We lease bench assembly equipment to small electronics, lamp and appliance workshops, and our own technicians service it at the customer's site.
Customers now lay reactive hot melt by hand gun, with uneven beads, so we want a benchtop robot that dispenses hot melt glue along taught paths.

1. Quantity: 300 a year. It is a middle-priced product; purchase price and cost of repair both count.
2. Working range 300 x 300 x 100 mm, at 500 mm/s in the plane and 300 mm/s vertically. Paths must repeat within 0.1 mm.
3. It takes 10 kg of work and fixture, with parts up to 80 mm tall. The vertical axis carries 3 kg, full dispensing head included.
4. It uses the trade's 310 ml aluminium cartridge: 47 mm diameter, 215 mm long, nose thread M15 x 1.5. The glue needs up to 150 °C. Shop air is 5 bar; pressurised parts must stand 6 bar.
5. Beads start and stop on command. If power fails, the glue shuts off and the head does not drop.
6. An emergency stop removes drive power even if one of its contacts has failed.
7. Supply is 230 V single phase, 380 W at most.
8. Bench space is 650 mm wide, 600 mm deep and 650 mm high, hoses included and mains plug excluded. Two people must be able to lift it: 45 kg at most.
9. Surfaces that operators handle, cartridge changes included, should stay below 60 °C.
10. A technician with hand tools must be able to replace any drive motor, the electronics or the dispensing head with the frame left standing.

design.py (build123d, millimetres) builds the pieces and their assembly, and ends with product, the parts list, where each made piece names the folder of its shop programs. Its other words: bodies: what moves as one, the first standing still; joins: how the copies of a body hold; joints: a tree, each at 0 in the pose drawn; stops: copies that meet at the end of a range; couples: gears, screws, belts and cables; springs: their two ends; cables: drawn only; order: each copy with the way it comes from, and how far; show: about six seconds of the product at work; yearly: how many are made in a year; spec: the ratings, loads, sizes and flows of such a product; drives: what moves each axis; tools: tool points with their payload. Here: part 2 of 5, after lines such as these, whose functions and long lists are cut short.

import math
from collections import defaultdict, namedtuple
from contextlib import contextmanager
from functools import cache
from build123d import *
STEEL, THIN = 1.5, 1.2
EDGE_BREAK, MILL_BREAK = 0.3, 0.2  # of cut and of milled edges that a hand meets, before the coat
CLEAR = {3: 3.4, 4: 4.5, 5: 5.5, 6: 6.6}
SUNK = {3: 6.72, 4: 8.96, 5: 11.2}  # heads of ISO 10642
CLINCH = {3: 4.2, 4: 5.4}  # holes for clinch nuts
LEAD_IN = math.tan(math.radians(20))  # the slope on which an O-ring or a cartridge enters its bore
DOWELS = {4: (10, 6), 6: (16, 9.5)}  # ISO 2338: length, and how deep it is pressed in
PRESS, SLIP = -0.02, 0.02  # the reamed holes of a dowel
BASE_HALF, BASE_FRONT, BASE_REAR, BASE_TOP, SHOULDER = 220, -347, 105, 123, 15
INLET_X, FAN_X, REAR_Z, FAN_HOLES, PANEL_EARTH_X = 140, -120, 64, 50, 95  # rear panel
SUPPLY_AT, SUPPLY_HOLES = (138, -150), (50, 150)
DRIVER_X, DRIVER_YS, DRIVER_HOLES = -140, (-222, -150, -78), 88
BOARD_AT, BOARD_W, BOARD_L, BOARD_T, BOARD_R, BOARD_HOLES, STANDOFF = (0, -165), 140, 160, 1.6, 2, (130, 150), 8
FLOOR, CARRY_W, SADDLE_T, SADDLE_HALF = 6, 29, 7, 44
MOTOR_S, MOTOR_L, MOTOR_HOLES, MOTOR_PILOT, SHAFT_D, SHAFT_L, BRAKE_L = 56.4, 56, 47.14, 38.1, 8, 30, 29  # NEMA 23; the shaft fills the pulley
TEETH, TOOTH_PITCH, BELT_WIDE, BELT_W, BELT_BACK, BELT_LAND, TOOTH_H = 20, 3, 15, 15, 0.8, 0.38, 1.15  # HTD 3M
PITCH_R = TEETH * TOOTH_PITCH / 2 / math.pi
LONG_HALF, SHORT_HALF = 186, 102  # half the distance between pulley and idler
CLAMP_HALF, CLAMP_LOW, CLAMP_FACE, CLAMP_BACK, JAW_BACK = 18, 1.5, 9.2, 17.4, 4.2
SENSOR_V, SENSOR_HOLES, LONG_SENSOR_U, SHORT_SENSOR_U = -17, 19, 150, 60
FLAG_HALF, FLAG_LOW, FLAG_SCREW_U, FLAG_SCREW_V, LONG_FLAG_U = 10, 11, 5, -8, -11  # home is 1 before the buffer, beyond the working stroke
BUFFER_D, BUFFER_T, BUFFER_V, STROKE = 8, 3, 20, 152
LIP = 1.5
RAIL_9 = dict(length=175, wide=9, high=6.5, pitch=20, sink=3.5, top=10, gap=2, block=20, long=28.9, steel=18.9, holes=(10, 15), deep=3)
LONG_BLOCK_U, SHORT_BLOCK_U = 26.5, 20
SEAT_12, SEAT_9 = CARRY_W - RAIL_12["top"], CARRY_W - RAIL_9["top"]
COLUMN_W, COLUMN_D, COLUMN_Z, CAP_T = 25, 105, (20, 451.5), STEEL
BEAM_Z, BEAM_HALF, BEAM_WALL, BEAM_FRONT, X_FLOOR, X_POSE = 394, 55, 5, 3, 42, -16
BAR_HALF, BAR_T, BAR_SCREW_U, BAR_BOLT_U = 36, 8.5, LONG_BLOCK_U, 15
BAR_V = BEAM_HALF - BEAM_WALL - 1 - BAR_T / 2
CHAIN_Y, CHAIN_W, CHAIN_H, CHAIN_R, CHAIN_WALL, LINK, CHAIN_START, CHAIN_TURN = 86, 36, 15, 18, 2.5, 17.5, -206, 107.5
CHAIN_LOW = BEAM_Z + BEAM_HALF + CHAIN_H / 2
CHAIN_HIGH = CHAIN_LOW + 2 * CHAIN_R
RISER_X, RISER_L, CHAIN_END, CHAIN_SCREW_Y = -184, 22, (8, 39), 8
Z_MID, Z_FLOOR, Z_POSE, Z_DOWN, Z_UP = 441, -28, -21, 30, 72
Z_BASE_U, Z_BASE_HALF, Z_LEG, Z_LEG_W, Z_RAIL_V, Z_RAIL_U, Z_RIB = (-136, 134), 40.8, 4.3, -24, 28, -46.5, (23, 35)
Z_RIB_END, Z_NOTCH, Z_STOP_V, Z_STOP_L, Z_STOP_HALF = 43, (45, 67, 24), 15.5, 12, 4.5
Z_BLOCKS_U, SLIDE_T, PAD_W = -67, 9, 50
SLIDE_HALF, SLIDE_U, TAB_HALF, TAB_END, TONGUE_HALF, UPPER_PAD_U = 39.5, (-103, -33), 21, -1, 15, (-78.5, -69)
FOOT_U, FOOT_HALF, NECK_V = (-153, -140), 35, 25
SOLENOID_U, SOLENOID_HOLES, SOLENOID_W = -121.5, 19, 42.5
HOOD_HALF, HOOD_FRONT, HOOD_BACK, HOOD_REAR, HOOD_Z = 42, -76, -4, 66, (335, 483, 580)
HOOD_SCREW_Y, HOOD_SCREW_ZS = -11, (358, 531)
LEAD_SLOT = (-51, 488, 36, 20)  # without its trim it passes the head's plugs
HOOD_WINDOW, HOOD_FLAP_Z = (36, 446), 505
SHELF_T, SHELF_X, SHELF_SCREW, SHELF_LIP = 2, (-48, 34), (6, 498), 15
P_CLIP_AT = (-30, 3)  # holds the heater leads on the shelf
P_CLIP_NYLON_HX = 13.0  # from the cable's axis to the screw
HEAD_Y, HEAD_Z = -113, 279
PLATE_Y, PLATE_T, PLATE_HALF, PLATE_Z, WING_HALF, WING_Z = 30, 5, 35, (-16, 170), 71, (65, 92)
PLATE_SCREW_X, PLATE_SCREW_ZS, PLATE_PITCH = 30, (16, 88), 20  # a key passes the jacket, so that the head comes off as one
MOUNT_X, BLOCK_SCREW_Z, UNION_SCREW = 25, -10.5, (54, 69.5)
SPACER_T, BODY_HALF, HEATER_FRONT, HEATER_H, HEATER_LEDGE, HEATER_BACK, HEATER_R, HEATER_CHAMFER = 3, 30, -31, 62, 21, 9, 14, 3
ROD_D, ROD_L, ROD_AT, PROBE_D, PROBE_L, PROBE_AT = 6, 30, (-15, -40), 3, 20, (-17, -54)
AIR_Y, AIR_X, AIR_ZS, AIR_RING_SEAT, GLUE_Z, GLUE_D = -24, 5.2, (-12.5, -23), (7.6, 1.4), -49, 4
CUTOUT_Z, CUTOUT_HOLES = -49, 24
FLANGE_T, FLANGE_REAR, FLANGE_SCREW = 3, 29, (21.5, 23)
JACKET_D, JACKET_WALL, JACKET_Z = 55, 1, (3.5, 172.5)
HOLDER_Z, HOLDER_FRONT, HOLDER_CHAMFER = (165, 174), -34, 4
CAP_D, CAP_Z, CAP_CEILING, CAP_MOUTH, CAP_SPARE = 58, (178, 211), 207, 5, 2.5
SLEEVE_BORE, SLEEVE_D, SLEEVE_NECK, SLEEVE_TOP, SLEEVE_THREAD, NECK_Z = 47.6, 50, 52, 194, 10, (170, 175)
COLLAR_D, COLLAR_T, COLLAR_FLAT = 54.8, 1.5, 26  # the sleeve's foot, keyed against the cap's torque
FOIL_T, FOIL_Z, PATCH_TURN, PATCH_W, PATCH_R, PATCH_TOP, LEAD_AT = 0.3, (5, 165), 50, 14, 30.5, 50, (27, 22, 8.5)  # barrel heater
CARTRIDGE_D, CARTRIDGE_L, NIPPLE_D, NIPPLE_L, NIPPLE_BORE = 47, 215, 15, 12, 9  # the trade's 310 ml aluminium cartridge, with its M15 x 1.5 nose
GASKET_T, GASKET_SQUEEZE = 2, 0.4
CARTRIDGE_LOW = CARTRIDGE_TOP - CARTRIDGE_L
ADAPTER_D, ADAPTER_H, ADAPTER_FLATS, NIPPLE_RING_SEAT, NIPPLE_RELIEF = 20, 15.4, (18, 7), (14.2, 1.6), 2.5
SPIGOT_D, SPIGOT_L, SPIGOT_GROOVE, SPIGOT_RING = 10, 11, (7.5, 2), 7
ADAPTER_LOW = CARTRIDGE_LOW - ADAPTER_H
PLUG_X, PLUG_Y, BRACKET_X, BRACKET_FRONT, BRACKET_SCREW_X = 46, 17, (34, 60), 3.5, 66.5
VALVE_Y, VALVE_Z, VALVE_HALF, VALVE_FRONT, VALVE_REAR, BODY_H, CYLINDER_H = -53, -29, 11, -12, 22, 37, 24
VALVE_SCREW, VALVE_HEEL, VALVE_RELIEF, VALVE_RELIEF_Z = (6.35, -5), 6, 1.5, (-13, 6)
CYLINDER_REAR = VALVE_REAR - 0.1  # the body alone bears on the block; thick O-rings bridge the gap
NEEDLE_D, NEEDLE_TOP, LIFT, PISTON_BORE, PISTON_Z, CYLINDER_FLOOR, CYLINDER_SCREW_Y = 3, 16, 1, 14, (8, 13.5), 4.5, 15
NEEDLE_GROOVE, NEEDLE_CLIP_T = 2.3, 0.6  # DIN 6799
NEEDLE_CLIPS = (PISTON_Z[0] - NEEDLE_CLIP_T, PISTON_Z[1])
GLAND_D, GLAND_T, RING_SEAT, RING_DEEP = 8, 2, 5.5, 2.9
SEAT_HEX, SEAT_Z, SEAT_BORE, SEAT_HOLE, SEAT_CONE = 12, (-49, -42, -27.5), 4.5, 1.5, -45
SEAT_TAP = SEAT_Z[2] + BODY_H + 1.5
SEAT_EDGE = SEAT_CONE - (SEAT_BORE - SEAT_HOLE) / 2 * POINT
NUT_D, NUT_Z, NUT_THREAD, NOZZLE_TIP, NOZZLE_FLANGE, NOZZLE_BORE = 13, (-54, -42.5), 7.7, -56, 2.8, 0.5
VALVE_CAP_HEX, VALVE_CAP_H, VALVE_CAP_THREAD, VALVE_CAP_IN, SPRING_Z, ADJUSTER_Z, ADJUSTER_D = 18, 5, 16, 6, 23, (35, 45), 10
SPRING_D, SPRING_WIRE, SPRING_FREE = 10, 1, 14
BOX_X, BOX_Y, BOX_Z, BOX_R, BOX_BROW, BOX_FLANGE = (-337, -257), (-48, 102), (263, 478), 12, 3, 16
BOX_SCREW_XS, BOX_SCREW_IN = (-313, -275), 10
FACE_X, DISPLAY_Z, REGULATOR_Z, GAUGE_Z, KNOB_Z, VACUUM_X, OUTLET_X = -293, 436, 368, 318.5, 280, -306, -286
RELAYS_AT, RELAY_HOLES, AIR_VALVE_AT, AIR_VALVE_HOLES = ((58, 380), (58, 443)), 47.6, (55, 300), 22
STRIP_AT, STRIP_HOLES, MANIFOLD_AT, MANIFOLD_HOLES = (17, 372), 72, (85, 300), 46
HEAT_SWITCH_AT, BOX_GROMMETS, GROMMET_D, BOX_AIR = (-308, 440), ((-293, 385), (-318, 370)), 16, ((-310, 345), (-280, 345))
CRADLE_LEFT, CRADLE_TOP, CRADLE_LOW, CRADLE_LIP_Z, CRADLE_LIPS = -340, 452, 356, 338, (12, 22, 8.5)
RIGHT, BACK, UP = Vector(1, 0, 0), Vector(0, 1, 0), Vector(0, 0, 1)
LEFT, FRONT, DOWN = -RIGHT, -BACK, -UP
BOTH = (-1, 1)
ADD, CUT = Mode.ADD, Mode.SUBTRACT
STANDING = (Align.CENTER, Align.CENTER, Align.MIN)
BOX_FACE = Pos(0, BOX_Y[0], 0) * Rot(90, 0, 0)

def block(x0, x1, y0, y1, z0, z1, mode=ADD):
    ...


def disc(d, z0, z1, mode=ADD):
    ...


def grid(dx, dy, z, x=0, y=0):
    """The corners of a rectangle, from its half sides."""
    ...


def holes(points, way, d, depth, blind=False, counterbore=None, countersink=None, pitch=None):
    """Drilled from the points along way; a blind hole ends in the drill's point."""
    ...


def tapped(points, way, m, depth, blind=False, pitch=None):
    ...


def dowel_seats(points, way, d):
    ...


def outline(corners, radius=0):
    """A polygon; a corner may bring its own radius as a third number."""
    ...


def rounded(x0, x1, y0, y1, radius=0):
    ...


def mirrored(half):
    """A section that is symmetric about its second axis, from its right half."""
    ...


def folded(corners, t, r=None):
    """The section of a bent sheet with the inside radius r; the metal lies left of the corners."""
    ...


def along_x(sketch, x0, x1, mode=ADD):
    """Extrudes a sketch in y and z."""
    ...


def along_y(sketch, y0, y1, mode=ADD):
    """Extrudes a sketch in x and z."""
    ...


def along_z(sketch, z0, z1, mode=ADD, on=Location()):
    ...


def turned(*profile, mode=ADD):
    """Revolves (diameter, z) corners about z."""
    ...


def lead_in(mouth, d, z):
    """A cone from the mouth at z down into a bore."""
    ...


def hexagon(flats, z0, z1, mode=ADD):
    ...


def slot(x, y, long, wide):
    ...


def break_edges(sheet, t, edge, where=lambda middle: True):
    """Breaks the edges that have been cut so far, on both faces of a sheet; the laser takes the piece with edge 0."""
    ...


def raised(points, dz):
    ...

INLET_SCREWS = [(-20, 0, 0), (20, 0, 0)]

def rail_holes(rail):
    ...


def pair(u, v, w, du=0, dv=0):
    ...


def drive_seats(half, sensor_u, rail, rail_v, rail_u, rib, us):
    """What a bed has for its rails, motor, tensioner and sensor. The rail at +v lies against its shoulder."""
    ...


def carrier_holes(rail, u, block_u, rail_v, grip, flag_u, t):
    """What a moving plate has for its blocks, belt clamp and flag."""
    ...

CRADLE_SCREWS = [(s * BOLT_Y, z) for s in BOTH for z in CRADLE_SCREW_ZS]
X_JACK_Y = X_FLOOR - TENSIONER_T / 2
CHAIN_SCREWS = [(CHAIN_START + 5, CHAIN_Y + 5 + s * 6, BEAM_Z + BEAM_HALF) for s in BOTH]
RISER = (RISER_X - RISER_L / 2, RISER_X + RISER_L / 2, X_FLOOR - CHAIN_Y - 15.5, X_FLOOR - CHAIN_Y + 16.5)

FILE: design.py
# Z axis

Z_SECTION = mirrored([(Z_RIB[0], 0, 0.5), (Z_RIB[0], SEAT_9 + LIP, 0.5), (Z_RIB[1], SEAT_9 + LIP, 0.5), (Z_RIB[1], 0, 1), (Z_BASE_HALF, 0, 1), (Z_BASE_HALF, Z_LEG_W, 1),
                      (Z_BASE_HALF - Z_LEG, Z_LEG_W, 1), (Z_BASE_HALF - Z_LEG, -FLOOR, 0.4)])
Z_BOLTS = grid(BAR_V, BAR_BOLT_U, 0, BEAM_Z - Z_MID)
Z_STOPS = [Z_POSE - Z_DOWN - CLAMP_HALF - BUFFER_T - Z_STOP_L / 2, Z_POSE + Z_UP + CLAMP_HALF + BUFFER_T + Z_STOP_L / 2]
Z_HEEL = HOOD_Z[0] - Z_MID


def make_z_base():
    with BuildPart() as base:
        along_x(outline(Z_SECTION), *Z_BASE_U)
        block(Z_RIB_END, Z_BASE_U[1], -Z_BASE_HALF, Z_BASE_HALF, 0, SEAT_9 + LIP, CUT)
        for s in BOTH:  # notches for the head's leads, and a narrow heel below the cover
            along_z(outline([(Z_NOTCH[0], s * 50), (Z_NOTCH[0], s * Z_NOTCH[2], 5.5), (Z_NOTCH[1], s * Z_NOTCH[2], 5.5), (Z_NOTCH[1], s * 50)]), Z_LEG_W, 0, CUT)
            along_z(outline([(Z_BASE_U[0], s * 50), (Z_BASE_U[0], s * Z_RIB[1]), (Z_HEEL, s * Z_RIB[1], 5.5), (Z_HEEL, s * 50)]), Z_LEG_W, 2, CUT)
            tapped([(z - Z_MID, s * Z_BASE_HALF, Z_FLOOR - HOOD_SCREW_Y) for z in HOOD_SCREW_ZS], FRONT * s, 3, Z_LEG)
        drive_seats(SHORT_HALF, SHORT_SENSOR_U, RAIL_9, Z_RAIL_V, Z_RAIL_U, Z_RIB[0], Z_BASE_U)
        holes(Z_BOLTS, DOWN, CLEAR[4], FLOOR, countersink=SUNK[4])
        holes(pair(BEAM_Z - Z_MID, 0, 0, du=BAR_V), DOWN, 4 + SLIP, FLOOR)
        tapped([(u, Z_STOP_V, 0) for u in Z_STOPS], DOWN, 4, FLOOR)
        tapped(pair(SHELF_SCREW[1] - Z_MID, 0, 0, dv=SHELF_SCREW[0]), DOWN, 3, FLOOR)
    return base.part


def make_z_stop():
    with BuildPart() as stop:
        block(-Z_STOP_L / 2, Z_STOP_L / 2, -Z_STOP_HALF, Z_STOP_HALF, 0, 15)
        holes([(0, 0, 15)], DOWN, CLEAR[4], 15)
    return stop.part


SLIDE_SCREWS = [(s * PLATE_SCREW_X, PLATE_Y, z) for z in PLATE_SCREW_ZS for s in BOTH]
SLIDE_DOWELS = [(HEAD_Z + z - Z_MID, 0, PAD_W) for z in PLATE_SCREW_ZS]
SOLENOID_SCREWS = pair(SOLENOID_U, NECK_V, SOLENOID_W, du=SOLENOID_HOLES / 2)


def make_z_slide():
    back = CARRY_W + SLIDE_T
    lower = [(SLIDE_U[0], NECK_V, 3.5), (FOOT_U[1], NECK_V, 3.5), (FOOT_U[1], FOOT_HALF), (FOOT_U[0], FOOT_HALF), (FOOT_U[0], -FOOT_HALF), (SLIDE_U[0] - 8, -FOOT_HALF), (SLIDE_U[0] - 8, -NECK_V, 3.5), (SLIDE_U[0], -NECK_V, 3.5)]
    upper = [(SLIDE_U[0], SLIDE_HALF), (SLIDE_U[1], SLIDE_HALF), (SLIDE_U[1], TAB_HALF, 3.5), (TAB_END, TAB_HALF, 3)]
    with BuildPart() as slide:
        along_z(outline(lower + [(u, -v, *r) for u, v, *r in upper] + upper[::-1]), CARRY_W, PAD_W)
        pad = [(SLIDE_U[0] - 1, 50), (SLIDE_U[0] - 1, TONGUE_HALF, 3.5), (UPPER_PAD_U[0], TONGUE_HALF, 3.5), (UPPER_PAD_U[0], FOOT_HALF, 3), (UPPER_PAD_U[1], FOOT_HALF, 3)]
        along_z(outline(pad + [(u, -v, *r) for u, v, *r in pad[::-1]] + [(10, -50), (10, 50)]), back, PAD_W, CUT)
        along_z(outline([(SLIDE_U[0], 50), (FOOT_U[1], 50), (FOOT_U[1], 20), (FOOT_U[0], 20), (FOOT_U[0], -50), (SLIDE_U[0], -50)]), CARRY_W, back, CUT)  # the air tubes pass behind
        carrier_holes(RAIL_9, Z_BLOCKS_U, SHORT_BLOCK_U, Z_RAIL_V, Z_POSE, Z_POSE, SLIDE_T)
        tapped([(HEAD_Z + z - Z_MID, -x, PAD_W) for x, _, z in SLIDE_SCREWS], DOWN, 4, 8, blind=True)
        dowel_seats(SLIDE_DOWELS, DOWN, 4)
        tapped(SOLENOID_SCREWS, FRONT, 3, 7, blind=True)
    return slide.part


def make_z_cover(edge=EDGE_BREAK):
    low, step, top = HOOD_Z
    with BuildPart() as cover:
        along_z(folded([(-HOOD_HALF, HOOD_REAR), (-HOOD_HALF, HOOD_FRONT), (HOOD_HALF, HOOD_FRONT), (HOOD_HALF, HOOD_REAR)], THIN), low, top - THIN)
        along_x(outline([(HOOD_BACK, low), (HOOD_BACK, step, 2), (HOOD_REAR, step), (HOOD_REAR, low)]), -HOOD_HALF, 0, CUT)
        block(0, HOOD_HALF, HOOD_BACK, HOOD_REAR, low, top, CUT)  # the lid brings this side, so that the cover clears the punch
        along_y(outline(mirrored([(HOOD_WINDOW[0], low), (*HOOD_WINDOW, 3)])), HOOD_FRONT, HOOD_FRONT + THIN, CUT)
        break_edges(cover, THIN, edge, where=lambda middle: middle.Z < top - 2 * THIN)  # all but the seam to the lid
        along_x(slot(*LEAD_SLOT), -HOOD_HALF, HOOD_HALF, CUT)
        for s in BOTH:
            holes([(s * HOOD_HALF, HOOD_SCREW_Y, z) for z in HOOD_SCREW_ZS], LEFT * s, CLEAR[3], THIN)
    return cover.part


def make_z_lid():
    _, step, top = HOOD_Z
    with BuildPart() as lid:
        along_x(folded([(HOOD_REAR, HOOD_FLAP_Z), (HOOD_REAR, top), (HOOD_FRONT + 2 * THIN, top)], THIN), THIN - HOOD_HALF, HOOD_HALF - THIN)
        along_z(outline(mirrored([(HOOD_HALF, HOOD_REAR - 3 * THIN), (HOOD_HALF, HOOD_FRONT, 2 * THIN)])), top - THIN, top)
        block(HOOD_HALF - 3 * THIN, HOOD_HALF, HOOD_BACK - THIN, HOOD_REAR, HOOD_FLAP_Z, top, CUT)
        along_y(folded([(HOOD_HALF, step), (HOOD_HALF, top), (HOOD_HALF - 3 * THIN, top)], THIN), HOOD_BACK, HOOD_REAR - 3 * THIN)
    return lid.part


SHELF_Z = CHAIN_HIGH - CHAIN_H / 2 - CHAIN_WALL
CHAIN_END_SCREWS = [(CHAIN_END[0] + 12, CHAIN_Y + s * CHAIN_SCREW_Y, SHELF_Z) for s in BOTH]
P_CLIP_SCREW = (P_CLIP_AT[0] + P_CLIP_NYLON_HX, P_CLIP_AT[1], SHELF_Z)


def make_chain_bracket():
    web, half, root = Z_FLOOR + FLOOR, Z_BASE_HALF - Z_LEG - 0.5, SHELF_X[0] + 3 * SHELF_T
    with BuildPart() as bracket:
        along_x(folded([(web, SHELF_SCREW[1] + 6), (web, SHELF_Z - SHELF_T), (0, SHELF_Z - SHELF_T)], SHELF_T), -12, 12)
        along_z(outline([(-half, web + 8), (half, web + 8), (half, HOOD_REAR + 1), (SHELF_X[1], COLUMN_D, 3), (root, COLUMN_D), (root, HOOD_REAR + 1), (-half, HOOD_REAR + 1)]), SHELF_Z - SHELF_T, SHELF_Z)
        along_y(folded([(SHELF_X[0], SHELF_Z + SHELF_LIP), (SHELF_X[0], SHELF_Z - SHELF_T), (root, SHELF_Z - SHELF_T)], SHELF_T), HOOD_REAR + 1, COLUMN_D)
        holes([(s * SHELF_SCREW[0], web, SHELF_SCREW[1]) for s in BOTH], BACK, CLEAR[3], SHELF_T)
        holes(CHAIN_END_SCREWS, DOWN, CLINCH[3], SHELF_T)
        holes([P_CLIP_SCREW], DOWN, CLINCH[4], SHELF_T)
    return bracket.part


# Head

PLATE_BACK = PLATE_Y + PLATE_T
WING_MID = sum(WING_Z) / 2
HEATER_SCREWS = [(s * MOUNT_X, PLATE_BACK, BLOCK_SCREW_Z) for s in BOTH]
HOLDER_MID = sum(HOLDER_Z) / 2
HOLDER_SCREWS = [(s * MOUNT_X, PLATE_BACK, HOLDER_MID - 1) for s in BOTH]
VALVE_SCREWS = [(s * VALVE_SCREW[0], VALVE_FRONT, VALVE_SCREW[1]) for s in BOTH]
CUTOUT_SCREWS = [(s * CUTOUT_HOLES / 2, HEATER_BACK, CUTOUT_Z) for s in BOTH]
ROD_SCREW_X, PROBE_SCREW_X = -24, -20


def make_back_plate():
    with BuildPart() as plate:
        along_y(outline(mirrored([(PLATE_HALF, PLATE_Z[0]), (PLATE_HALF, WING_Z[0], 3.5), (WING_HALF, WING_Z[0]), (WING_HALF, WING_Z[1]), (PLATE_HALF, WING_Z[1], 3.5), (PLATE_HALF, PLATE_Z[1] + 4)])), PLATE_Y, PLATE_BACK)
        holes(SLIDE_SCREWS + [(s * PLATE_SCREW_X, PLATE_Y, PLATE_SCREW_ZS[0] + k * PLATE_PITCH) for s in BOTH for k in (1, 2)], BACK, CLEAR[4], PLATE_T)
        holes([(0, PLATE_BACK, z) for z in PLATE_SCREW_ZS], FRONT, 4 + SLIP, PLATE_T)
        holes(HEATER_SCREWS + HOLDER_SCREWS, FRONT, CLEAR[4], PLATE_T, countersink=SUNK[4])
        holes([(s * BRACKET_SCREW_X, PLATE_Y, WING_MID) for s in BOTH] + [(UNION_SCREW[0], PLATE_Y, UNION_SCREW[1])], BACK, CLEAR[3], PLATE_T)
    return plate.part


def make_heat_spacer():  # white heat-resistant laminate, which doesn't creep under the block's screws
    with BuildPart() as spacer:
        along_y(rounded(-BODY_HALF - 2, BODY_HALF + 2, PLATE_Z[0], 0, 1), PLATE_Y - SPACER_T, PLATE_Y)
        holes([(x, PLATE_Y, z) for x, _, z in HEATER_SCREWS], FRONT, CLEAR[4], SPACER_T)
    return spacer.part


@cache
def make_right_plug_bracket():
    low, top = WING_Z
    inner, outer = BRACKET_X
    with BuildPart() as bracket:
        along_z(folded([(inner, BRACKET_FRONT), (outer, BRACKET_FRONT), (outer, PLATE_Y - THIN), (WING_HALF, PLATE_Y - THIN)], THIN), low, top - 3 * THIN)
        along_x(folded([(PLATE_Y - 1, top), (BRACKET_FRONT, top), (BRACKET_FRONT, low)], THIN), inner, outer - 2 * THIN)
        holes([(PLUG_X, PLUG_Y, top)], DOWN, 16.2, THIN)  # GX16
        holes([(BRACKET_SCREW_X, PLATE_Y, WING_MID)], FRONT, CLEAR[3], THIN)
    return bracket.part


def make_left_plug_bracket():
    with BuildPart() as bracket:
        add(make_right_plug_bracket())
        mirror(about=Plane.YZ, mode=Mode.REPLACE)
    return bracket.part


def chamfered(front, rear, chamfer):
    """The head's width, with its front corners taken off."""
    return outline(mirrored([(BODY_HALF, rear), (BODY_HALF, front + chamfer), (BODY_HALF - chamfer, front)]))


def make_barrel_holder():
    with BuildPart() as holder:
        along_z(chamfered(HOLDER_FRONT, PLATE_Y, HOLDER_CHAMFER), *HOLDER_Z)
        disc(JACKET_D + 0.2, HOLDER_Z[0], JACKET_Z[1], CUT)  # it grips the jacket; the hot sleeve grows freely through its lip
        disc(SLEEVE_NECK + 0.4, *HOLDER_Z, CUT)
        tapped([(0, HOLDER_FRONT, HOLDER_MID)], BACK, 4, 7)
        tapped([(x, PLATE_Y, z) for x, _, z in HOLDER_SCREWS], FRONT, 4, 8.5, blind=True)
    return holder.part


POCKET_D, WELL_LOW, SPIGOT_MOUTH = CARTRIDGE_D + 1, ADAPTER_LOW - 0.5, SPIGOT_D + 1.5


def make_heater_block():
    rear, seat = PLATE_Y - SPACER_T, (0, 0, CARTRIDGE_LOW)
    with BuildPart() as piece:
        along_x(outline([(HEATER_FRONT, 0), (HEATER_FRONT, -HEATER_H), (HEATER_BACK, -HEATER_H), (HEATER_BACK, -HEATER_LEDGE, HEATER_R), (rear, -HEATER_LEDGE), (rear, 0)]), -BODY_HALF, BODY_HALF)
        along_z(chamfered(HEATER_FRONT, rear, HEATER_CHAMFER), -HEATER_H, 0, Mode.INTERSECT)
        disc(POCKET_D, CARTRIDGE_LOW, 0, CUT)  # the cartridge stands on its shoulder, and its adapter plugs in below
        holes([seat], DOWN, SPIGOT_D - 0.2, ADAPTER_H + SPIGOT_L + 1.5, blind=True, counterbore=(ADAPTER_D + 0.5, CARTRIDGE_LOW - WELL_LOW))
        holes([seat], DOWN, SPIGOT_D, ADAPTER_H + SPIGOT_L + 0.5)
        lead_in(SPIGOT_MOUTH, SPIGOT_D, WELL_LOW)
        holes([seat], DOWN, GLUE_D + 1.5, CARTRIDGE_LOW + 1 - GLUE_Z, blind=True)  # the glue's way down ...
        holes([(0, HEATER_FRONT, GLUE_Z)], BACK, GLUE_D - 0.2, -HEATER_FRONT, blind=True, counterbore=(8.5, 1.15))  # ... and to the valve
        holes([(AIR_X, HEATER_FRONT, z) for z in AIR_ZS], BACK, 2.5, AIR_Y - HEATER_FRONT, blind=True, counterbore=AIR_RING_SEAT)
        tapped([(BODY_HALF, AIR_Y, z) for z in AIR_ZS], LEFT, 5, 5, blind=True)
        holes([(BODY_HALF, AIR_Y, z) for z in AIR_ZS], LEFT, 3, BODY_HALF - AIR_X + 1, blind=True)
        tapped(grid(*FLANGE_SCREW, 0), DOWN, 3, 6, blind=True)
        tapped([(x, HEATER_FRONT, VALVE_Z + z) for x, _, z in VALVE_SCREWS], BACK, 4, 7.5, blind=True)
        tapped([(x, rear, z) for x, _, z in HEATER_SCREWS], FRONT, 4, 10, blind=True)
        tapped(CUTOUT_SCREWS, FRONT, 3, 6.5, blind=True)
        holes([(-BODY_HALF, *ROD_AT)], RIGHT, ROD_D, ROD_L + 0.5)
        holes([(-BODY_HALF, *ROD_AT)], RIGHT, ROD_D - 0.2, ROD_L + 1.5, blind=True)
        holes([(BODY_HALF, *ROD_AT)], LEFT, 4, BODY_HALF, blind=True)  # a drift knocks a spent heater out
        holes([(-BODY_HALF, *PROBE_AT)], RIGHT, PROBE_D + 0.1, PROBE_L, blind=True)
        tapped([(ROD_SCREW_X, HEATER_BACK, ROD_AT[1])], FRONT, 4, HEATER_BACK - ROD_AT[0])
        tapped([(PROBE_SCREW_X, PROBE_AT[0], -HEATER_H)], UP, 3, HEATER_H + PROBE_AT[1] - 0.5)
    return piece.part


def make_barrel_flange():
    with BuildPart() as flange:
        along_z(chamfered(HEATER_FRONT, FLANGE_REAR, HEATER_CHAMFER), 0, FLANGE_T)
        disc(SLEEVE_NECK + 0.2, 0, FLANGE_T, CUT)
        with BuildSketch():  # the seat of the sleeve's collar
            Circle(COLLAR_D / 2 + 0.1)
            add(rounded(-BODY_HALF, BODY_HALF, COLLAR_FLAT + 0.1, FLANGE_REAR), mode=CUT)
        extrude(amount=COLLAR_T, mode=CUT)
        holes(grid(*FLANGE_SCREW, FLANGE_T), DOWN, CLEAR[3], FLANGE_T, countersink=SUNK[3])
    return flange.part


NIPPLE_TIP = CARTRIDGE_LOW - NIPPLE_L


def make_barrel_adapter():  # it is screwed onto the cartridge on the bench, and goes in and out with it
    top, tip, spigot, ring = CARTRIDGE_LOW, ADAPTER_LOW - SPIGOT_L, SPIGOT_D - 0.1, ADAPTER_LOW - SPIGOT_RING
    (groove, wide), (flats, long) = SPIGOT_GROOVE, ADAPTER_FLATS
    with BuildPart() as adapter:
        turned((0, tip), (spigot - 1.6, tip), (spigot, tip + 1.4), (spigot, ADAPTER_LOW), (ADAPTER_D - 1.6, ADAPTER_LOW), (ADAPTER_D, ADAPTER_LOW + 0.8), (ADAPTER_D, top), (0, top))
        turned((groove, ring - wide / 2), (SPIGOT_D, ring - wide / 2), (SPIGOT_D, ring + wide / 2), (groove, ring + wide / 2), mode=CUT)
        disc(5, tip, top, CUT)
        disc(NIPPLE_D, NIPPLE_TIP, top, CUT)
        disc(NIPPLE_D + 0.3, NIPPLE_TIP, NIPPLE_TIP + NIPPLE_RELIEF, CUT)
        disc(NIPPLE_RING_SEAT[0], NIPPLE_TIP - NIPPLE_RING_SEAT[1], NIPPLE_TIP, CUT)  # the nose's O-ring is caught behind the thread
        for s in BOTH:
            block(s * flats / 2, s * ADAPTER_D, -ADAPTER_D, ADAPTER_D, ADAPTER_LOW, ADAPTER_LOW + long, CUT)
    return adapter.part


NECK_ROOT = NECK_Z[0] - (SLEEVE_NECK - SLEEVE_D) / 2 / LEAD_IN


def make_barrel_sleeve():
    top, relief = SLEEVE_TOP, SLEEVE_TOP - SLEEVE_THREAD
    with BuildPart() as sleeve:
        turned((0, 0), (COLLAR_D, 0), (COLLAR_D, COLLAR_T), (SLEEVE_D, COLLAR_T), (SLEEVE_D, NECK_ROOT), (SLEEVE_NECK, NECK_Z[0]), (SLEEVE_NECK, NECK_Z[1]),
               (SLEEVE_D, NECK_Z[1]), (SLEEVE_D, relief), (SLEEVE_NECK, relief), (SLEEVE_NECK, top - 0.9), (SLEEVE_NECK - 1.8, top), (0, top))
        disc(SLEEVE_BORE, 0, top, CUT)
        lead_in(SLEEVE_BORE + 1.4, SLEEVE_BORE, top)
        block(-BODY_HALF, BODY_HALF, COLLAR_FLAT, BODY_HALF, 0, COLLAR_T, CUT)
    return sleeve.part


def make_barrel_jacket():
    half, end = PATCH_W / 2 + 0.5, PATCH_TOP + 4
    with BuildPart() as jacket:
        disc(JACKET_D, *JACKET_Z)
        disc(JACKET_D - 2 * JACKET_WALL, *JACKET_Z, CUT)
        along_x(outline([(-half, 0), (half, 0), (half, end, 3.5), (-half, end, 3.5)]), 20, JACKET_D, CUT)  # the heater's patch stands out here
    return jacket.part


CAP_THREAD_Z = (CAP_Z[0] + CAP_MOUTH, SLEEVE_TOP + CAP_SPARE)


def make_barrel_cap():
    low, top = CAP_Z
    with BuildPart() as cap:
        turned((0, low), (CAP_D - 1, low), (CAP_D, low + 0.5), (CAP_D, top - 1.5), (CAP_D - 3, top), (0, top))
        disc(SLEEVE_NECK + 0.4, low, CAP_THREAD_Z[0], CUT)  # the thread ends over the sleeve's relief, so that only the gasket stops the cap
        disc(SLEEVE_NECK, low, CAP_THREAD_Z[1] + 1, CUT)
        disc(SLEEVE_NECK - 1.5, low, CAP_CEILING, CUT)
        tapped([(0, 0, top)], DOWN, 5, top - CAP_CEILING)
    return cap.part


def make_cap_gasket():
    with BuildPart() as gasket:
        disc(SLEEVE_NECK - 1.2, 0, GASKET_T)  # a little over its seat, so that it stays in the cap
        disc(38, 0, GASKET_T, CUT)
    return gasket.part


def valve_blank(z0, z1, rear):
    along_z(outline(mirrored([(VALVE_HALF, rear), (VALVE_HALF, VALVE_FRONT + 1), (VALVE_HALF - 1, VALVE_FRONT)])), z0, z1)
    for s in BOTH:  # a blade goes in here to lift the valve off the block
        along_y(rounded(s * (VALVE_HALF - VALVE_RELIEF), s * (VALVE_HALF + 8), *VALVE_RELIEF_Z, 3), VALVE_REAR - VALVE_RELIEF, VALVE_REAR, CUT)


def make_valve_body():
    with BuildPart() as body:
        valve_blank(-BODY_H, 0, VALVE_REAR)
        along_x(outline([(VALVE_REAR - VALVE_HEEL, -BODY_H), (VALVE_REAR, -BODY_H), (VALVE_REAR, VALVE_HEEL - BODY_H)]), -VALVE_HALF, VALVE_HALF, CUT)
        holes([(0, 0, 0)], DOWN, RING_SEAT, RING_DEEP, counterbore=(GLAND_D, GLAND_T / 2))
        holes([(0, 0, 0)], DOWN, NEEDLE_D + 0.1, BODY_H / 2)
        tapped([(0, 0, -BODY_H)], UP, 8, SEAT_TAP, blind=True, pitch=1)
        holes([(0, 0, -BODY_H)], UP, 4.8, 21, blind=True, counterbore=(10.2, 0.75))
        holes([(0, VALVE_REAR, GLUE_Z - VALVE_Z)], FRONT, GLUE_D - 0.2, VALVE_REAR - 1, blind=True)
        holes(VALVE_SCREWS, BACK, 4.3, VALVE_REAR - VALVE_FRONT)
        tapped([(0, CYLINDER_SCREW_Y, 0)], DOWN, 4, 7, blind=True)
    return body.part


PISTON_MOUTH = (VALVE_CAP_THREAD - 1, PISTON_BORE, CYLINDER_H - VALVE_CAP_IN - 3)


def make_valve_cylinder():
    with BuildPart() as cylinder:
        valve_blank(0, CYLINDER_H, CYLINDER_REAR)
        holes([(0, 0, 0)], UP, RING_SEAT, RING_DEEP, counterbore=(GLAND_D, GLAND_T / 2))
        holes([(0, 0, 0)], UP, NEEDLE_D + 0.2, CYLINDER_H)
        holes([(0, 0, CYLINDER_H)], DOWN, PISTON_BORE - 0.25, CYLINDER_H - CYLINDER_FLOOR)
        holes([(0, 0, CYLINDER_H)], DOWN, PISTON_BORE, CYLINDER_H - CYLINDER_FLOOR - 1, counterbore=(17.25, 0.75))
        holes([(0, 0, CYLINDER_H)], DOWN, PISTON_MOUTH[0], CYLINDER_H - PISTON_MOUTH[2])
        lead_in(*PISTON_MOUTH)
        tapped([(0, 0, CYLINDER_H)], DOWN, VALVE_CAP_THREAD, VALVE_CAP_IN + 1.4, pitch=1)
        holes([(AIR_X, CYLINDER_REAR, z - VALVE_Z) for z in AIR_ZS], FRONT, 2.5, CYLINDER_REAR - 3, blind=True)
        holes([(0, CYLINDER_SCREW_Y, CYLINDER_H)], DOWN, 4.3, CYLINDER_H, counterbore=(7.6, 4))
    return cylinder.part


def make_seal_gland():
    with BuildPart() as gland:
        disc(GLAND_D - 0.05, 0.05 - GLAND_T / 2, GLAND_T / 2 - 0.05)
        disc(NEEDLE_D + 0.1, -GLAND_T, GLAND_T, CUT)
    return gland.part


NEEDLE_TIP = SEAT_EDGE - (SEAT_HOLE - 0.6) / 2 * 3 ** 0.5
NEEDLE_LINE = [(0.6, NEEDLE_TIP), (NEEDLE_D, NEEDLE_TIP + (NEEDLE_D - 0.6) / 2 * 3 ** 0.5), (NEEDLE_D, NEEDLE_TOP - 0.4), (NEEDLE_D - 0.8, NEEDLE_TOP)]


def make_needle():
    with BuildPart() as needle:
        turned((0, NEEDLE_TIP), *NEEDLE_LINE, (0, NEEDLE_TOP))
        for z in NEEDLE_CLIPS:
            low, top = z - 0.03, z + NEEDLE_CLIP_T + 0.03
            turned((NEEDLE_GROOVE, low), (NEEDLE_D, low), (NEEDLE_D, top), (NEEDLE_GROOVE, top), mode=CUT)
    return needle.part


PISTON_MID = sum(PISTON_Z) / 2


def make_piston():
    low, top, d = *PISTON_Z, PISTON_BORE - 0.1
    with BuildPart() as piston:
        turned((0, low), (d - 0.6, low), (d, low + 0.3), (d, PISTON_MID - 1), (PISTON_BORE - 2.5, PISTON_MID - 1), (PISTON_BORE - 2.5, PISTON_MID + 1), (d, PISTON_MID + 1), (d, top), (0, top))
        disc(NEEDLE_D - 0.02, low, top, CUT)
    return piston.part


def make_valve_spring():
    with BuildPart() as spring:
        disc(SPRING_D, 0, SPRING_Z - PISTON_Z[1])
        disc(SPRING_D - 2 * SPRING_WIRE, 0, SPRING_Z, CUT)
    return spring.part


def make_valve_cap():
    low, top, thread = CYLINDER_H - VALVE_CAP_IN, CYLINDER_H + VALVE_CAP_H, VALVE_CAP_THREAD
    with BuildPart() as cap:
        hexagon(VALVE_CAP_HEX, CYLINDER_H, top)
        turned((0, low), (thread - 1.4, low), (thread, low + 0.7), (thread, CYLINDER_H - 1.5), (thread - 1.4, CYLINDER_H - 1.5), (thread - 1.4, CYLINDER_H), (0, CYLINDER_H))
        disc(SPRING_D + 1, low, SPRING_Z, CUT)
        tapped([(0, 0, top)], DOWN, 6, top - SPRING_Z, pitch=0.75)
    return cap.part


def make_stroke_adjuster():
    tip, (neck, top) = NEEDLE_TOP + LIFT, ADJUSTER_Z
    with BuildPart() as adjuster:
        turned((0, tip), (5, tip), (6, tip + 0.5), (6, neck - 1.5), (5, neck - 1.5), (5, neck), (ADJUSTER_D, neck), (ADJUSTER_D, top - 0.6), (ADJUSTER_D - 1.2, top), (0, top))
    return adjuster.part


def make_valve_seat():
    low, flats, top = SEAT_Z
    with BuildPart() as seat:
        hexagon(SEAT_HEX, flats, -BODY_H)
        turned((0, low), (8.6, low), (10, low + 0.7), (10, flats - 1.5), (8.6, flats - 1.5), (8.6, flats), (0, flats))
        turned((0, -BODY_H), (6.7, -BODY_H), (6.7, 1.5 - BODY_H), (8, 1.5 - BODY_H), (8, top - 0.7), (6.6, top), (0, top))
        holes([(0, 0, top)], DOWN, SEAT_BORE, top - SEAT_CONE, blind=True)
        disc(SEAT_HOLE, low, top, CUT)
    return seat.part

def make_nozzle():
    top = SEAT_Z[0]
    with BuildPart() as nozzle:
        turned((0, NOZZLE_TIP), (1.6, NOZZLE_TIP), (5, NOZZLE_TIP + 2), (5, top - NOZZLE_FLANGE), (8.6, top - NOZZLE_FLANGE), (8.6, top), (0, top))
        holes([(0, 0, top)], DOWN, SEAT_HOLE, 5, blind=True)
        disc(NOZZLE_BORE, NOZZLE_TIP, top, CUT)
    return nozzle.part


def make_nozzle_nut():
    low, top = NUT_Z
    with BuildPart() as nut:
        turned((0, low), (NUT_D - 2, low), (NUT_D, low + 1), (NUT_D, top), (0, top))
        for z in (top - 3.5, top - 7):  # grip rings
            turned((NUT_D - 0.8, z), (NUT_D, z), (NUT_D, z + 0.8), (NUT_D - 0.8, z + 0.8), mode=CUT)
        disc(10, top - NUT_THREAD, top, CUT)
        disc(9, SEAT_Z[0] - NOZZLE_FLANGE, top, CUT)
        disc(5.2, low, top, CUT)
    return nut.part


# Side box

BOX_SCREWS = [(x, y) for x in BOX_SCREW_XS for y in (BOX_Y[0] + BOX_SCREW_IN, BOX_Y[1] - BOX_SCREW_IN)]
BOX_WALL = BOX_X[1] - STEEL
BOX_NUTS = {m: [(BOX_X[1], y, z + s * pitch / 2) for (y, z), pitch in units for s in BOTH] for m, units in
            {3: ((STRIP_AT, STRIP_HOLES), (MANIFOLD_AT, MANIFOLD_HOLES)), 4: (*[(at, RELAY_HOLES) for at in RELAYS_AT], (AIR_VALVE_AT, AIR_VALVE_HOLES))}.items()}


def make_box_chassis():
    (left, right), (front, rear) = BOX_X, BOX_Y
    low, top, edge, corner = BOX_Z[0] + THIN, BOX_Z[1] - THIN, BOX_X[0] + THIN + 0.3, BOX_R - THIN
    tabs = (BOX_SCREW_XS[0] - 8, BOX_SCREW_XS[1] + 8)
    with BuildPart() as chassis:
        along_z(folded([(edge, front), (right, front), (right, rear), (edge, rear)], STEEL), low + 0.2, top - 0.2)
        along_y(outline([(edge, low + 0.2, corner), (right, low + 0.2), (right, top - 0.2), (edge, top - 0.2, corner)]), front, rear, Mode.INTERSECT)
        for z0, z1 in ((low, low + 3 * STEEL), (top - 3 * STEEL, top)):  # reliefs beside the flanges
            block(tabs[0] - STEEL, tabs[1] + STEEL, front, rear, z0, z1, CUT)
        for z0, z1 in ((low, low + 1.6 * STEEL), (top - 1.6 * STEEL, top)):  # corner reliefs: the punch goes between the flanges
            for y0, y1 in ((front, front + 3 * STEEL), (rear - 3 * STEEL, rear)):
                block(tabs[1], right, y0, y1, z0, z1, CUT)
        along_x(folded([(front + BOX_FLANGE, top), (front, top), (front, low), (front + BOX_FLANGE, low)], STEEL), *tabs)
        along_x(folded([(rear - BOX_FLANGE, low), (rear, low), (rear, top), (rear - BOX_FLANGE, top)], STEEL), *tabs)
        holes([(*p, top) for p in BOX_SCREWS], DOWN, CLINCH[3], STEEL)
        holes([(*p, low) for p in BOX_SCREWS], UP, CLINCH[3], STEEL)
        along_z(rounded(-22.5, 22.5, -22.5, 22.5), -STEEL, 0, CUT, BOX_FACE * Pos(FACE_X, DISPLAY_Z))  # 1/16 DIN
        for x, z, d in ((FACE_X, REGULATOR_Z, 20.3), (FACE_X, GAUGE_Z, 41.4), (VACUUM_X, KNOB_Z, 10.2), (OUTLET_X, KNOB_Z, 12.2)):
            holes([(x, front, z)], BACK, d, STEEL)
        holes([(HEAT_SWITCH_AT[0], rear, HEAT_SWITCH_AT[1])], FRONT, 22.3, STEEL)
        holes([(x, rear, z) for x, z in BOX_AIR], FRONT, 12.2, STEEL)
        holes([(x, rear, z) for x, z in BOX_GROMMETS], FRONT, GROMMET_D, STEEL)
        for m, points in BOX_NUTS.items():
            holes(points, LEFT, CLINCH[m], STEEL)
    return chassis.part


def make_box_cover(edge=EDGE_BREAK):
    (left, right), (low, top) = BOX_X, BOX_Z
    with BuildPart() as cover:
        along_y(folded([(right, top), (left, top), (left, low), (right, low)], THIN, BOX_R - THIN), BOX_Y[0] - BOX_BROW, BOX_Y[1] + BOX_BROW)
        break_edges(cover, THIN, edge)
        holes([(*p, top) for p in BOX_SCREWS], DOWN, CLEAR[3], THIN)
        holes([(*p, low) for p in BOX_SCREWS], UP, CLEAR[3], THIN)
    return cover.part


CRADLE_RIGHT = -BASE_HALF - COLUMN_W


def make_cradle():
    left, right, low = CRADLE_LEFT, CRADLE_RIGHT, BOX_Z[0] - STEEL
    front = BOX_Y[0] - BOX_BROW - 0.5 - STEEL
    start, sill = front + 3 * STEEL, low + CRADLE_LIPS[2]
    with BuildPart() as cradle:
        along_y(folded([(left, CRADLE_LOW), (left, low), (right, low), (right, CRADLE_TOP)], STEEL), start, COLUMN_D)
        along_z(folded([(left, start), (left, front), (left + CRADLE_LIPS[0], front)], STEEL), sill + 0.5, CRADLE_LIP_Z)
        along_z(folded([(right - CRADLE_LIPS[1], front), (right, front), (right, start)], STEEL), sill + 0.5, CRADLE_LIP_Z)
        along_x(folded([(front, sill), (front, low), (start, low)], STEEL), left + 3 * STEEL, right - 3 * STEEL)
        block(right - STEEL, right, front, start, CRADLE_LIP_Z + 2, CRADLE_TOP)
        holes([(right, COLUMN_D / 2 + y, z) for y, z in CRADLE_SCREWS], LEFT, CLEAR[4], STEEL)
        holes([(right, X_JACK_Y, BEAM_Z)], LEFT, CLEAR[6], STEEL)  # with the box lifted out, a key sets the X belt
        holes([(*p, low) for p in BOX_SCREWS], UP, 4.2, STEEL)
    return cradle.part


def make_motion_board():
    with BuildPart() as board:
        along_z(rounded(-BOARD_W / 2, BOARD_W / 2, -BOARD_L / 2, BOARD_L / 2, BOARD_R), 0, BOARD_T)
        holes(grid(BOARD_HOLES[0] / 2, BOARD_HOLES[1] / 2, 0), UP, 3.2, BOARD_T)
    return board.part


# Standard and bought parts

HEADS = {  # diameter, height and key of a head
    "ISO4762": {3: (5.5, 3, 2.5), 4: (7, 4, 3), 5: (8.5, 5, 4), 6: (10, 6, 5)},
    "ISO7380": {3: (5.7, 1.65, 2), 4: (7.6, 2.2, 2.5), 5: (9.5, 2.75, 3)},
    "ISO10642": {3: (SUNK[3], 0, 2), 4: (SUNK[4], 0, 2.5), 5: (SUNK[5], 0, 3)},
    "ISO4026": {3: (3, 0, 1.5), 4: (4, 0, 2)},
}
CAP, BUTTON, FLUSH, GRUB = HEADS
SCREW_KINDS = {CAP: "Cap screw", BUTTON: "Button screw", FLUSH: "Countersunk screw", GRUB: "Set screw"}


def make_screw(standard, m, length):
    d, high, key = HEADS[standard][m]
    with BuildPart() as screw:
        if standard == CAP:
            turned((0, 0), (d, 0), (d, 0.9 * high), (d - 0.2 * high, high), (0, high))
        if standard == BUTTON:
            turned((0, 0), (d, 0), (d, 0.15 * high), (0.78 * d, 0.8 * high, 0.6 * m), (0.44 * d, high), (0, high))
        if standard == FLUSH:
            turned((0, 0), (d, 0), (m, (m - d) / 2), (0, (m - d) / 2))
        turned((0, 0), (m, 0), (m, 0.11 * m - length), (0.78 * m, -length), (0, -length))
        hexagon(key, high - 0.45 * m, high, CUT)
    return screw.part


def make_round(*profile):
    with BuildPart() as piece:
        turned(*profile)
    return piece.part


def make_ring(bore, d, high, low=0):
    return make_round((bore, low), (d, low), (d, high), (bore, high))


def make_rod(d, length):
    return make_round((0, 0), (d, 0), (d, length), (0, length))


def make_nut(m, flats, high):
    with BuildPart() as nut:
        hexagon(flats, 0, high)
        disc(m, 0, high, CUT)
    return nut.part


def make_dowel(d):
    length = DOWELS[d][0]
    return make_round((0, 0), (0.8 * d, 0), (d, 0.1 * d), (d, length - 0.1 * d), (0.8 * d, length), (0, length))


def make_o_ring(bore, cord):
    with BuildPart() as ring:
        Torus((bore + cord) / 2, cord / 2)
    return ring.part


def make_e_clip(groove, d, t):
    with BuildPart() as clip:
        disc(d, 0, t)
        disc(groove, 0, t, CUT)
        block(0, d, -0.42 * groove, 0.42 * groove, 0, t, CUT)
    return clip.part


def make_clinch_nut(m, d, high):
    return make_round((m, -0.9), (CLINCH[m], -0.9), (CLINCH[m], 0), (d, 0), (d, high), (m, high))


def make_standoff(flats, high):
    with BuildPart() as standoff:
        hexagon(flats, 0, high)
        disc(3, -6, 0)
        disc(3, high - min(6, high - 1), high, CUT)
    return standoff.part


def make_rail(rail):
    half, high = rail["wide"] / 2, rail["high"]
    with BuildPart() as piece:
        along_x(outline(mirrored([(half, 0), (half, high - 3.2), (half - 0.8, high - 2.3), (half, high - 1.4), (half, high)])), -rail["length"] / 2, rail["length"] / 2)
        holes([(u, 0, high) for u in rail_holes(rail)], DOWN, 3.5, high, counterbore=(6, rail["sink"]))
    return piece.part


def make_rail_block(rail):
    half, high, wide = rail["wide"] / 2 + 0.03, rail["high"], rail["block"] / 2
    with BuildPart() as piece:
        block(-rail["steel"] / 2, rail["steel"] / 2, -wide, wide, rail["gap"], rail["top"])
        block(-rail["long"] / 2, rail["long"] / 2, 0.3 - wide, wide - 0.3, rail["gap"], rail["top"] - 0.4)
        along_x(outline(mirrored([(half, 0), (half, high - 3.2), (half - 0.8, high - 2.3), (half, high - 1.4), (half, high + 0.03)])), -rail["long"], rail["long"], CUT)
        holes(grid(rail["holes"][0] / 2, rail["holes"][1] / 2, rail["top"]), DOWN, 3, rail["deep"] + 0.3)
    return piece.part


MOTOR_FLANGE = 5
MOTOR_LEAD, BRAKE_LEAD = (-MOTOR_S / 2 - 4, 0, 7 - MOTOR_L), (-MOTOR_S / 2 - 2, 16, -MOTOR_L - BRAKE_L / 2)


def make_motor(brake=False):
    half, corner = MOTOR_S / 2, MOTOR_HOLES / 2 - 4.8
    with BuildPart() as motor:
        along_z(rounded(-half, half, -half, half, 4), -MOTOR_L, 0)
        for x, y, _ in grid(1, 1, 0):
            along_z(rounded(x * corner, x * 40, y * corner, y * 40, 4.8), -MOTOR_L, -MOTOR_FLANGE, CUT)
        disc(MOTOR_PILOT, 0, 1.6)
        block(MOTOR_LEAD[0], 0, -7, 7, MOTOR_LEAD[2] - 5, MOTOR_LEAD[2] + 5)
        if brake:
            disc(MOTOR_S - 0.4, -MOTOR_L - BRAKE_L, -MOTOR_L)
            block(BRAKE_LEAD[0], 0, 0, BRAKE_LEAD[1] + 2, BRAKE_LEAD[2] - 5, BRAKE_LEAD[2] + 5)
        holes(grid(MOTOR_HOLES / 2, MOTOR_HOLES / 2, 0), DOWN, 5.1, MOTOR_FLANGE)
        disc(SHAFT_D + 0.06, 6 - MOTOR_L, 2, CUT)
        disc(26.4, 11.9 - MOTOR_L, -11.9, CUT)
    return motor.part


def make_motor_rotor():
    with BuildPart() as rotor:
        disc(SHAFT_D, 7 - MOTOR_L, SHAFT_L)
        disc(26, 12 - MOTOR_L, -12)
        block(SHAFT_D / 2 - 0.5, SHAFT_D, -SHAFT_D, SHAFT_D, SHAFT_L - 25, SHAFT_L, CUT)
    return rotor.part


HUB_D, HUB_SCREW_W = 16, 2


def make_pulley():
    low, high, tip = BELT_W - BELT_WIDE / 2 - 0.65, BELT_W + BELT_WIDE / 2 + 0.65, PITCH_R - BELT_LAND
    with BuildPart() as pulley:
        with BuildSketch(Plane.XY.offset(low)):
            Circle(tip)
            with PolarLocations(tip, TEETH, start_angle=180 / TEETH):
                SlotOverall(2.56, 2, mode=CUT)
        extrude(amount=high - low)
        disc(23, low - 1.2, low)
        disc(23, high, high + 1.2)
        disc(HUB_D, low - 8.7, low - 1.2)
        disc(SHAFT_D + 0.02, -FLOOR, CARRY_W, CUT)
        for way in (RIGHT, BACK):
            tapped([way * HUB_D / 2 + UP * HUB_SCREW_W], -way, 4, 5)
    return pulley.part


def make_belt(half):
    run, turn = 2 * half, TEETH * TOOTH_PITCH / 2

    def along(s, out):
        side, s = (1, s) if s < run + turn else (-1, s - run - turn)
        angle, r = max(0, s - run) / PITCH_R, PITCH_R + out
        return side * (min(s, run) - half + r * math.sin(angle)), side * r * math.cos(angle)

    tooth = [(-0.95, -BELT_LAND), (-0.4, -BELT_LAND - TOOTH_H), (0.4, -BELT_LAND - TOOTH_H), (0.95, -BELT_LAND)]
    with BuildPart() as belt:
        with BuildSketch(Plane.XY.offset(BELT_W - BELT_WIDE / 2)):
            SlotCenterToCenter(run, 2 * (PITCH_R + BELT_BACK))
            add(outline([along((k + 0.5) * TOOTH_PITCH + s, out) for k in range(round(2 * (run + turn) / TOOTH_PITCH)) for s, out in tooth]), mode=CUT)
        extrude(amount=BELT_WIDE)
    return belt.part


SENSOR_TAB = 3


def make_home_sensor():
    with BuildPart() as sensor:
        along_z(slot(0, 0, SENSOR_HOLES + 7, 7), 0, SENSOR_TAB)
        block(-3.5, 3.5, -5.5, 5.5, 0, 18)
        block(-4, 4, -2, 2, FLAG_LOW - 2, 18, CUT)
        holes(pair(0, 0, 0, du=SENSOR_HOLES / 2), UP, 3.2, SENSOR_TAB)
    return sensor.part


def chain_links(x0, x1, z):
    """A straight run: side plates with a notch at each knuckle, and two bars a link."""
    for s in BOTH:
        block(x0, x1, s * (CHAIN_W / 2 - CHAIN_WALL), s * CHAIN_W / 2, z - CHAIN_H / 2, z + CHAIN_H / 2)
    knuckles = [x1 - LINK * k for k in range(1, int((x1 - x0) / LINK) + 1)]
    with Locations([(x + LINK / 2, 0, z + s * (CHAIN_H - CHAIN_WALL) / 2) for x in knuckles for s in BOTH]):
        Box(LINK - 6, CHAIN_W, CHAIN_WALL)
    with Locations([(x, s * CHAIN_W / 2, z) for x in knuckles for s in BOTH]):
        Box(1, 1.6, CHAIN_H, mode=CUT)


def lapped_plates(play=0, mode=ADD):
    """The inner plates of the last links, which lie within the outer ones."""
    for s in BOTH:
        block(CHAIN_TURN - 5 * LINK - play, CHAIN_TURN, s * (CHAIN_W / 2 - CHAIN_WALL), s * (CHAIN_W / 2 - 1.4 + play),
              CHAIN_LOW - CHAIN_H / 2 + CHAIN_WALL + 0.1 - play, CHAIN_LOW + CHAIN_H / 2 - CHAIN_WALL - 0.1 + play, mode)


def make_chain_run():
    low, mouth = CHAIN_LOW - CHAIN_H / 2, RISER[1] + 10
    with BuildPart() as chain:
        chain_links(mouth, CHAIN_TURN, CHAIN_LOW)
        lapped_plates(0.1, CUT)
        along_y(outline([(CHAIN_START, low), (mouth, low), (mouth, low + CHAIN_H), (RISER[0], low + CHAIN_H), (CHAIN_START, low + CHAIN_WALL)]), -CHAIN_W / 2, CHAIN_W / 2)
        block(RISER[0], mouth, CHAIN_WALL - CHAIN_W / 2, CHAIN_W / 2 - CHAIN_WALL, low, low + CHAIN_H - CHAIN_WALL, CUT)
        block(CHAIN_START, RISER[0] - 2, CHAIN_WALL - CHAIN_W / 2, CHAIN_W / 2 - CHAIN_WALL, low + CHAIN_WALL, low + CHAIN_H, CUT)
        holes([(x, y - CHAIN_Y, low + CHAIN_WALL) for x, y, _ in CHAIN_SCREWS], DOWN, CLEAR[3], CHAIN_WALL, countersink=SUNK[3])
    return chain.part


def make_chain_bend():
    middle = CHAIN_LOW + CHAIN_R

    def links(r, wide):
        steps = [math.radians(45 * k) for k in range(-2, 3)]
        return outline([(CHAIN_TURN + r * math.cos(a), middle + r * math.sin(a)) for a in steps]), -wide / 2, wide / 2

    with BuildPart() as chain:
        along_y(*links(CHAIN_R + CHAIN_H / 2, CHAIN_W))
        along_y(*links(CHAIN_R + CHAIN_H / 2 - 1.2, CHAIN_W - 2 * CHAIN_WALL), CUT)
        along_y(*links(CHAIN_R - CHAIN_H / 2 + CHAIN_WALL, CHAIN_W))
        along_y(*links(CHAIN_R - CHAIN_H / 2, CHAIN_W), CUT)
        chain_links(X_POSE + CHAIN_END[1], CHAIN_TURN, CHAIN_HIGH)
        lapped_plates()
    return chain.part


def make_chain_end():
    with BuildPart() as end:
        block(*CHAIN_END, -CHAIN_W / 2, CHAIN_W / 2, SHELF_Z, CHAIN_HIGH + CHAIN_H / 2)
        block(*CHAIN_END, CHAIN_WALL - CHAIN_W / 2, CHAIN_W / 2 - CHAIN_WALL, SHELF_Z + CHAIN_WALL, CHAIN_HIGH + CHAIN_H, CUT)
        holes([(x, y - CHAIN_Y, z + CHAIN_WALL) for x, y, z in CHAIN_END_SCREWS], DOWN, CLEAR[3], CHAIN_WALL, countersink=SUNK[3])
    return end.part


SUPPLY_L, SUPPLY_W, SUPPLY_H, SUPPLY_PITCH, SUPPLY_WIRE_Z = 215, 115, 30, 9.5, 19


def make_power_supply():
    end = SUPPLY_L / 2
    with BuildPart() as supply:
        block(-SUPPLY_W / 2, SUPPLY_W / 2, -end, end - 16, 0, SUPPLY_H)
        block(-SUPPLY_W / 2, SUPPLY_W / 2, -end, end, 0, 10)
        block(-4.6 * SUPPLY_PITCH, 4.6 * SUPPLY_PITCH, 0, end, 0, SUPPLY_WIRE_Z + 7)
        with Locations((0, end - 6, SUPPLY_WIRE_Z + 7)), GridLocations(SUPPLY_PITCH, 0, 9, 1):
            Box(8, 12, 8, mode=CUT)
        with Locations((0, -8, SUPPLY_H)), GridLocations(50, 14, 2, 12):
            Box(40, 4, 2, mode=CUT)
        holes(grid(SUPPLY_HOLES[0] / 2, SUPPLY_HOLES[1] / 2, 0), UP, 4, 5.5)
    return supply.part


DRIVER_EAR, DRIVER_PLUG = 2.5, (22.5, 25, 18)  # the plugs' place across, pitch and height


def make_driver():
    with BuildPart() as driver:
        block(-28.5, 28.5, -48, 48, 0, DRIVER_EAR)
        block(-28.5, 16.5, -39, 39, 0, 33)
        with Locations((-6, 0, 33)), GridLocations(6, 0, 7, 1):
            Box(3.5, 80, 16, mode=CUT)
        with Locations((DRIVER_PLUG[0], 0, 0)), GridLocations(0, DRIVER_PLUG[1], 1, 3):
            Box(12, 21, DRIVER_PLUG[2], align=STANDING)
        holes(pair(0, 0, 0, dv=DRIVER_HOLES / 2), UP, CLEAR[4], DRIVER_EAR)
    return driver.part


INLET_FLANGE, INLET_DEEP = 3, 30


def make_inlet():
    with BuildPart() as inlet:
        along_z(outline(mirrored([(16, -25.75), (25, 0), (16, 25.75)]), 3), 0, INLET_FLANGE)
        along_z(rounded(-13.5, 13.5, -23.5, 23.5, 2), -INLET_DEEP, 0)
        along_z(outline(mirrored([(12, -21), (12, -9), (8, -5)])), -14, INLET_FLANGE, CUT)
        for x, y in ((-7, -15), (7, -15), (0, -11)):
            block(x - 1, x + 1, y - 2, y + 2, -14, 0)
        block(-11, 11, -2, 6, 0, INLET_FLANGE + 0.6)  # fuse drawer
        along_y(outline([(-9, 0), (9, 0), (9, 7), (-9, 4)]), 9, 21)  # rocker
        holes(raised(INLET_SCREWS, INLET_FLANGE), DOWN, CLEAR[3], INLET_FLANGE, countersink=SUNK[3])
    return inlet.part


FUSE_DEEP = 32


def make_fuse_holder():
    with BuildPart() as holder:
        turned((0, -FUSE_DEEP), (10, -FUSE_DEEP), (10, -12), (12, -12), (12, 0), (16, 0), (16, 3), (13, 3), (13, 10, 1), (0, 10))
        block(-4, 4, -0.6, 0.6, 8.5, 10, CUT)
    return holder.part


FAN_S, FAN_T = 60, 15


def make_fan():
    with BuildPart() as fan:
        along_z(rounded(-FAN_S / 2, FAN_S / 2, -FAN_S / 2, FAN_S / 2, 4), 0, FAN_T)
        disc(FAN_S - 3, 0, FAN_T, CUT)
        disc(26, 1, FAN_T)
        with Locations((0, 0, FAN_T - 1)), PolarLocations(20, 4):
            Box(18, 3, 2)
        with Locations((0, 0, 6.5)), PolarLocations(19, 7), Locations(Rot(40, 0, 0)):
            Box(16, 12, 1)
        holes(grid(FAN_HOLES / 2, FAN_HOLES / 2, 0), UP, 4.4, FAN_T)
    return fan.part


TAG_T, TAG_WIRE, WASHER_T = 0.8, (15, 0, 2.2), 0.5


def make_earth_tag():
    with BuildPart() as tag:
        disc(8, 0, TAG_T)
        block(0, 9, -2, 2, 0, TAG_T)
        along_x(rounded(-2.2, 2.2, 0, 4.4, 1.5), 7, TAG_WIRE[0])
        disc(4.3, 0, TAG_T, CUT)
    return tag.part


BUTTON_DEEP, STOP_DEEP, LAMP_DEEP, PROGRAM_DEEP, SOCKET_DEEP, LEGEND_T = 28, 30, 20, 28, 18, 0.8


def make_button_body():
    return make_round((0, -BUTTON_DEEP), (18, -BUTTON_DEEP), (18, -14), (22, -14), (22, 0), (26, 0), (26, 1.8), (23.5, 3), (18.2, 3), (18.2, 0), (0, 0))


def make_button_cap():
    return make_round((0, 0), (18, 0), (18, 3.4, 0.6), (0, 3.4))


def make_selector_knob():
    with BuildPart() as knob:
        disc(18, 0, 4)
        along_z(slot(0, 0, 5.5, 17.5), 4, 11)
        holes([(0, 6, 11)], DOWN, 2.4, 0.4)
    return knob.part


def make_stop_body():
    return make_round((0, -STOP_DEEP), (14.5, -STOP_DEEP), (14.5, -12), (16, -12), (16, LEGEND_T), (21, LEGEND_T), (21, 6), (0, 6))


def make_stop_head():
    with BuildPart() as head:
        turned((0, 6), (21, 6), (21, 9), (31, 10.5), (31, 19, 2), (18, 20.5), (0, 20.5))
        with Locations((0, 0, 10)), PolarLocations(16.2, 16):
            Cylinder(1.3, 12, align=STANDING, mode=CUT)
    return head.part


def make_lamp():
    return make_round((0, -LAMP_DEEP), (8, -LAMP_DEEP), (8, 0), (9.5, 0), (9.5, 1.2), (6, 1.6), (6, 4, 2), (0, 4))


def barbs(half, wide):
    """Spring catches that hold a square body in its cut-out."""
    for s in BOTH:
        along_y(outline([(s * (half - 1), -STEEL - 0.05), (s * (half + 0.5), -STEEL - 0.05), (s * (half - 1), -STEEL - 10)]), -wide / 2, wide / 2)


def make_program_switch():
    with BuildPart() as switch:
        block(-11.5, 11.5, -11.5, 11.5, 0, 2)
        block(-10.4, 10.4, -10.4, 10.4, -PROGRAM_DEEP, 0)
        barbs(10.5, 8)
        with Locations(grid(3.8, 7, 2)):
            Box(4.5, 3.5, 3)
        with Locations(pair(0, 0, 2, du=3.8)):
            Box(4.4, 6, 2, mode=CUT)
    return switch.part


def make_program_wheel():
    with BuildPart() as wheel:
        along_z(slot(0, 0, 4, 5.8), 1, 1.8)
    return wheel.part
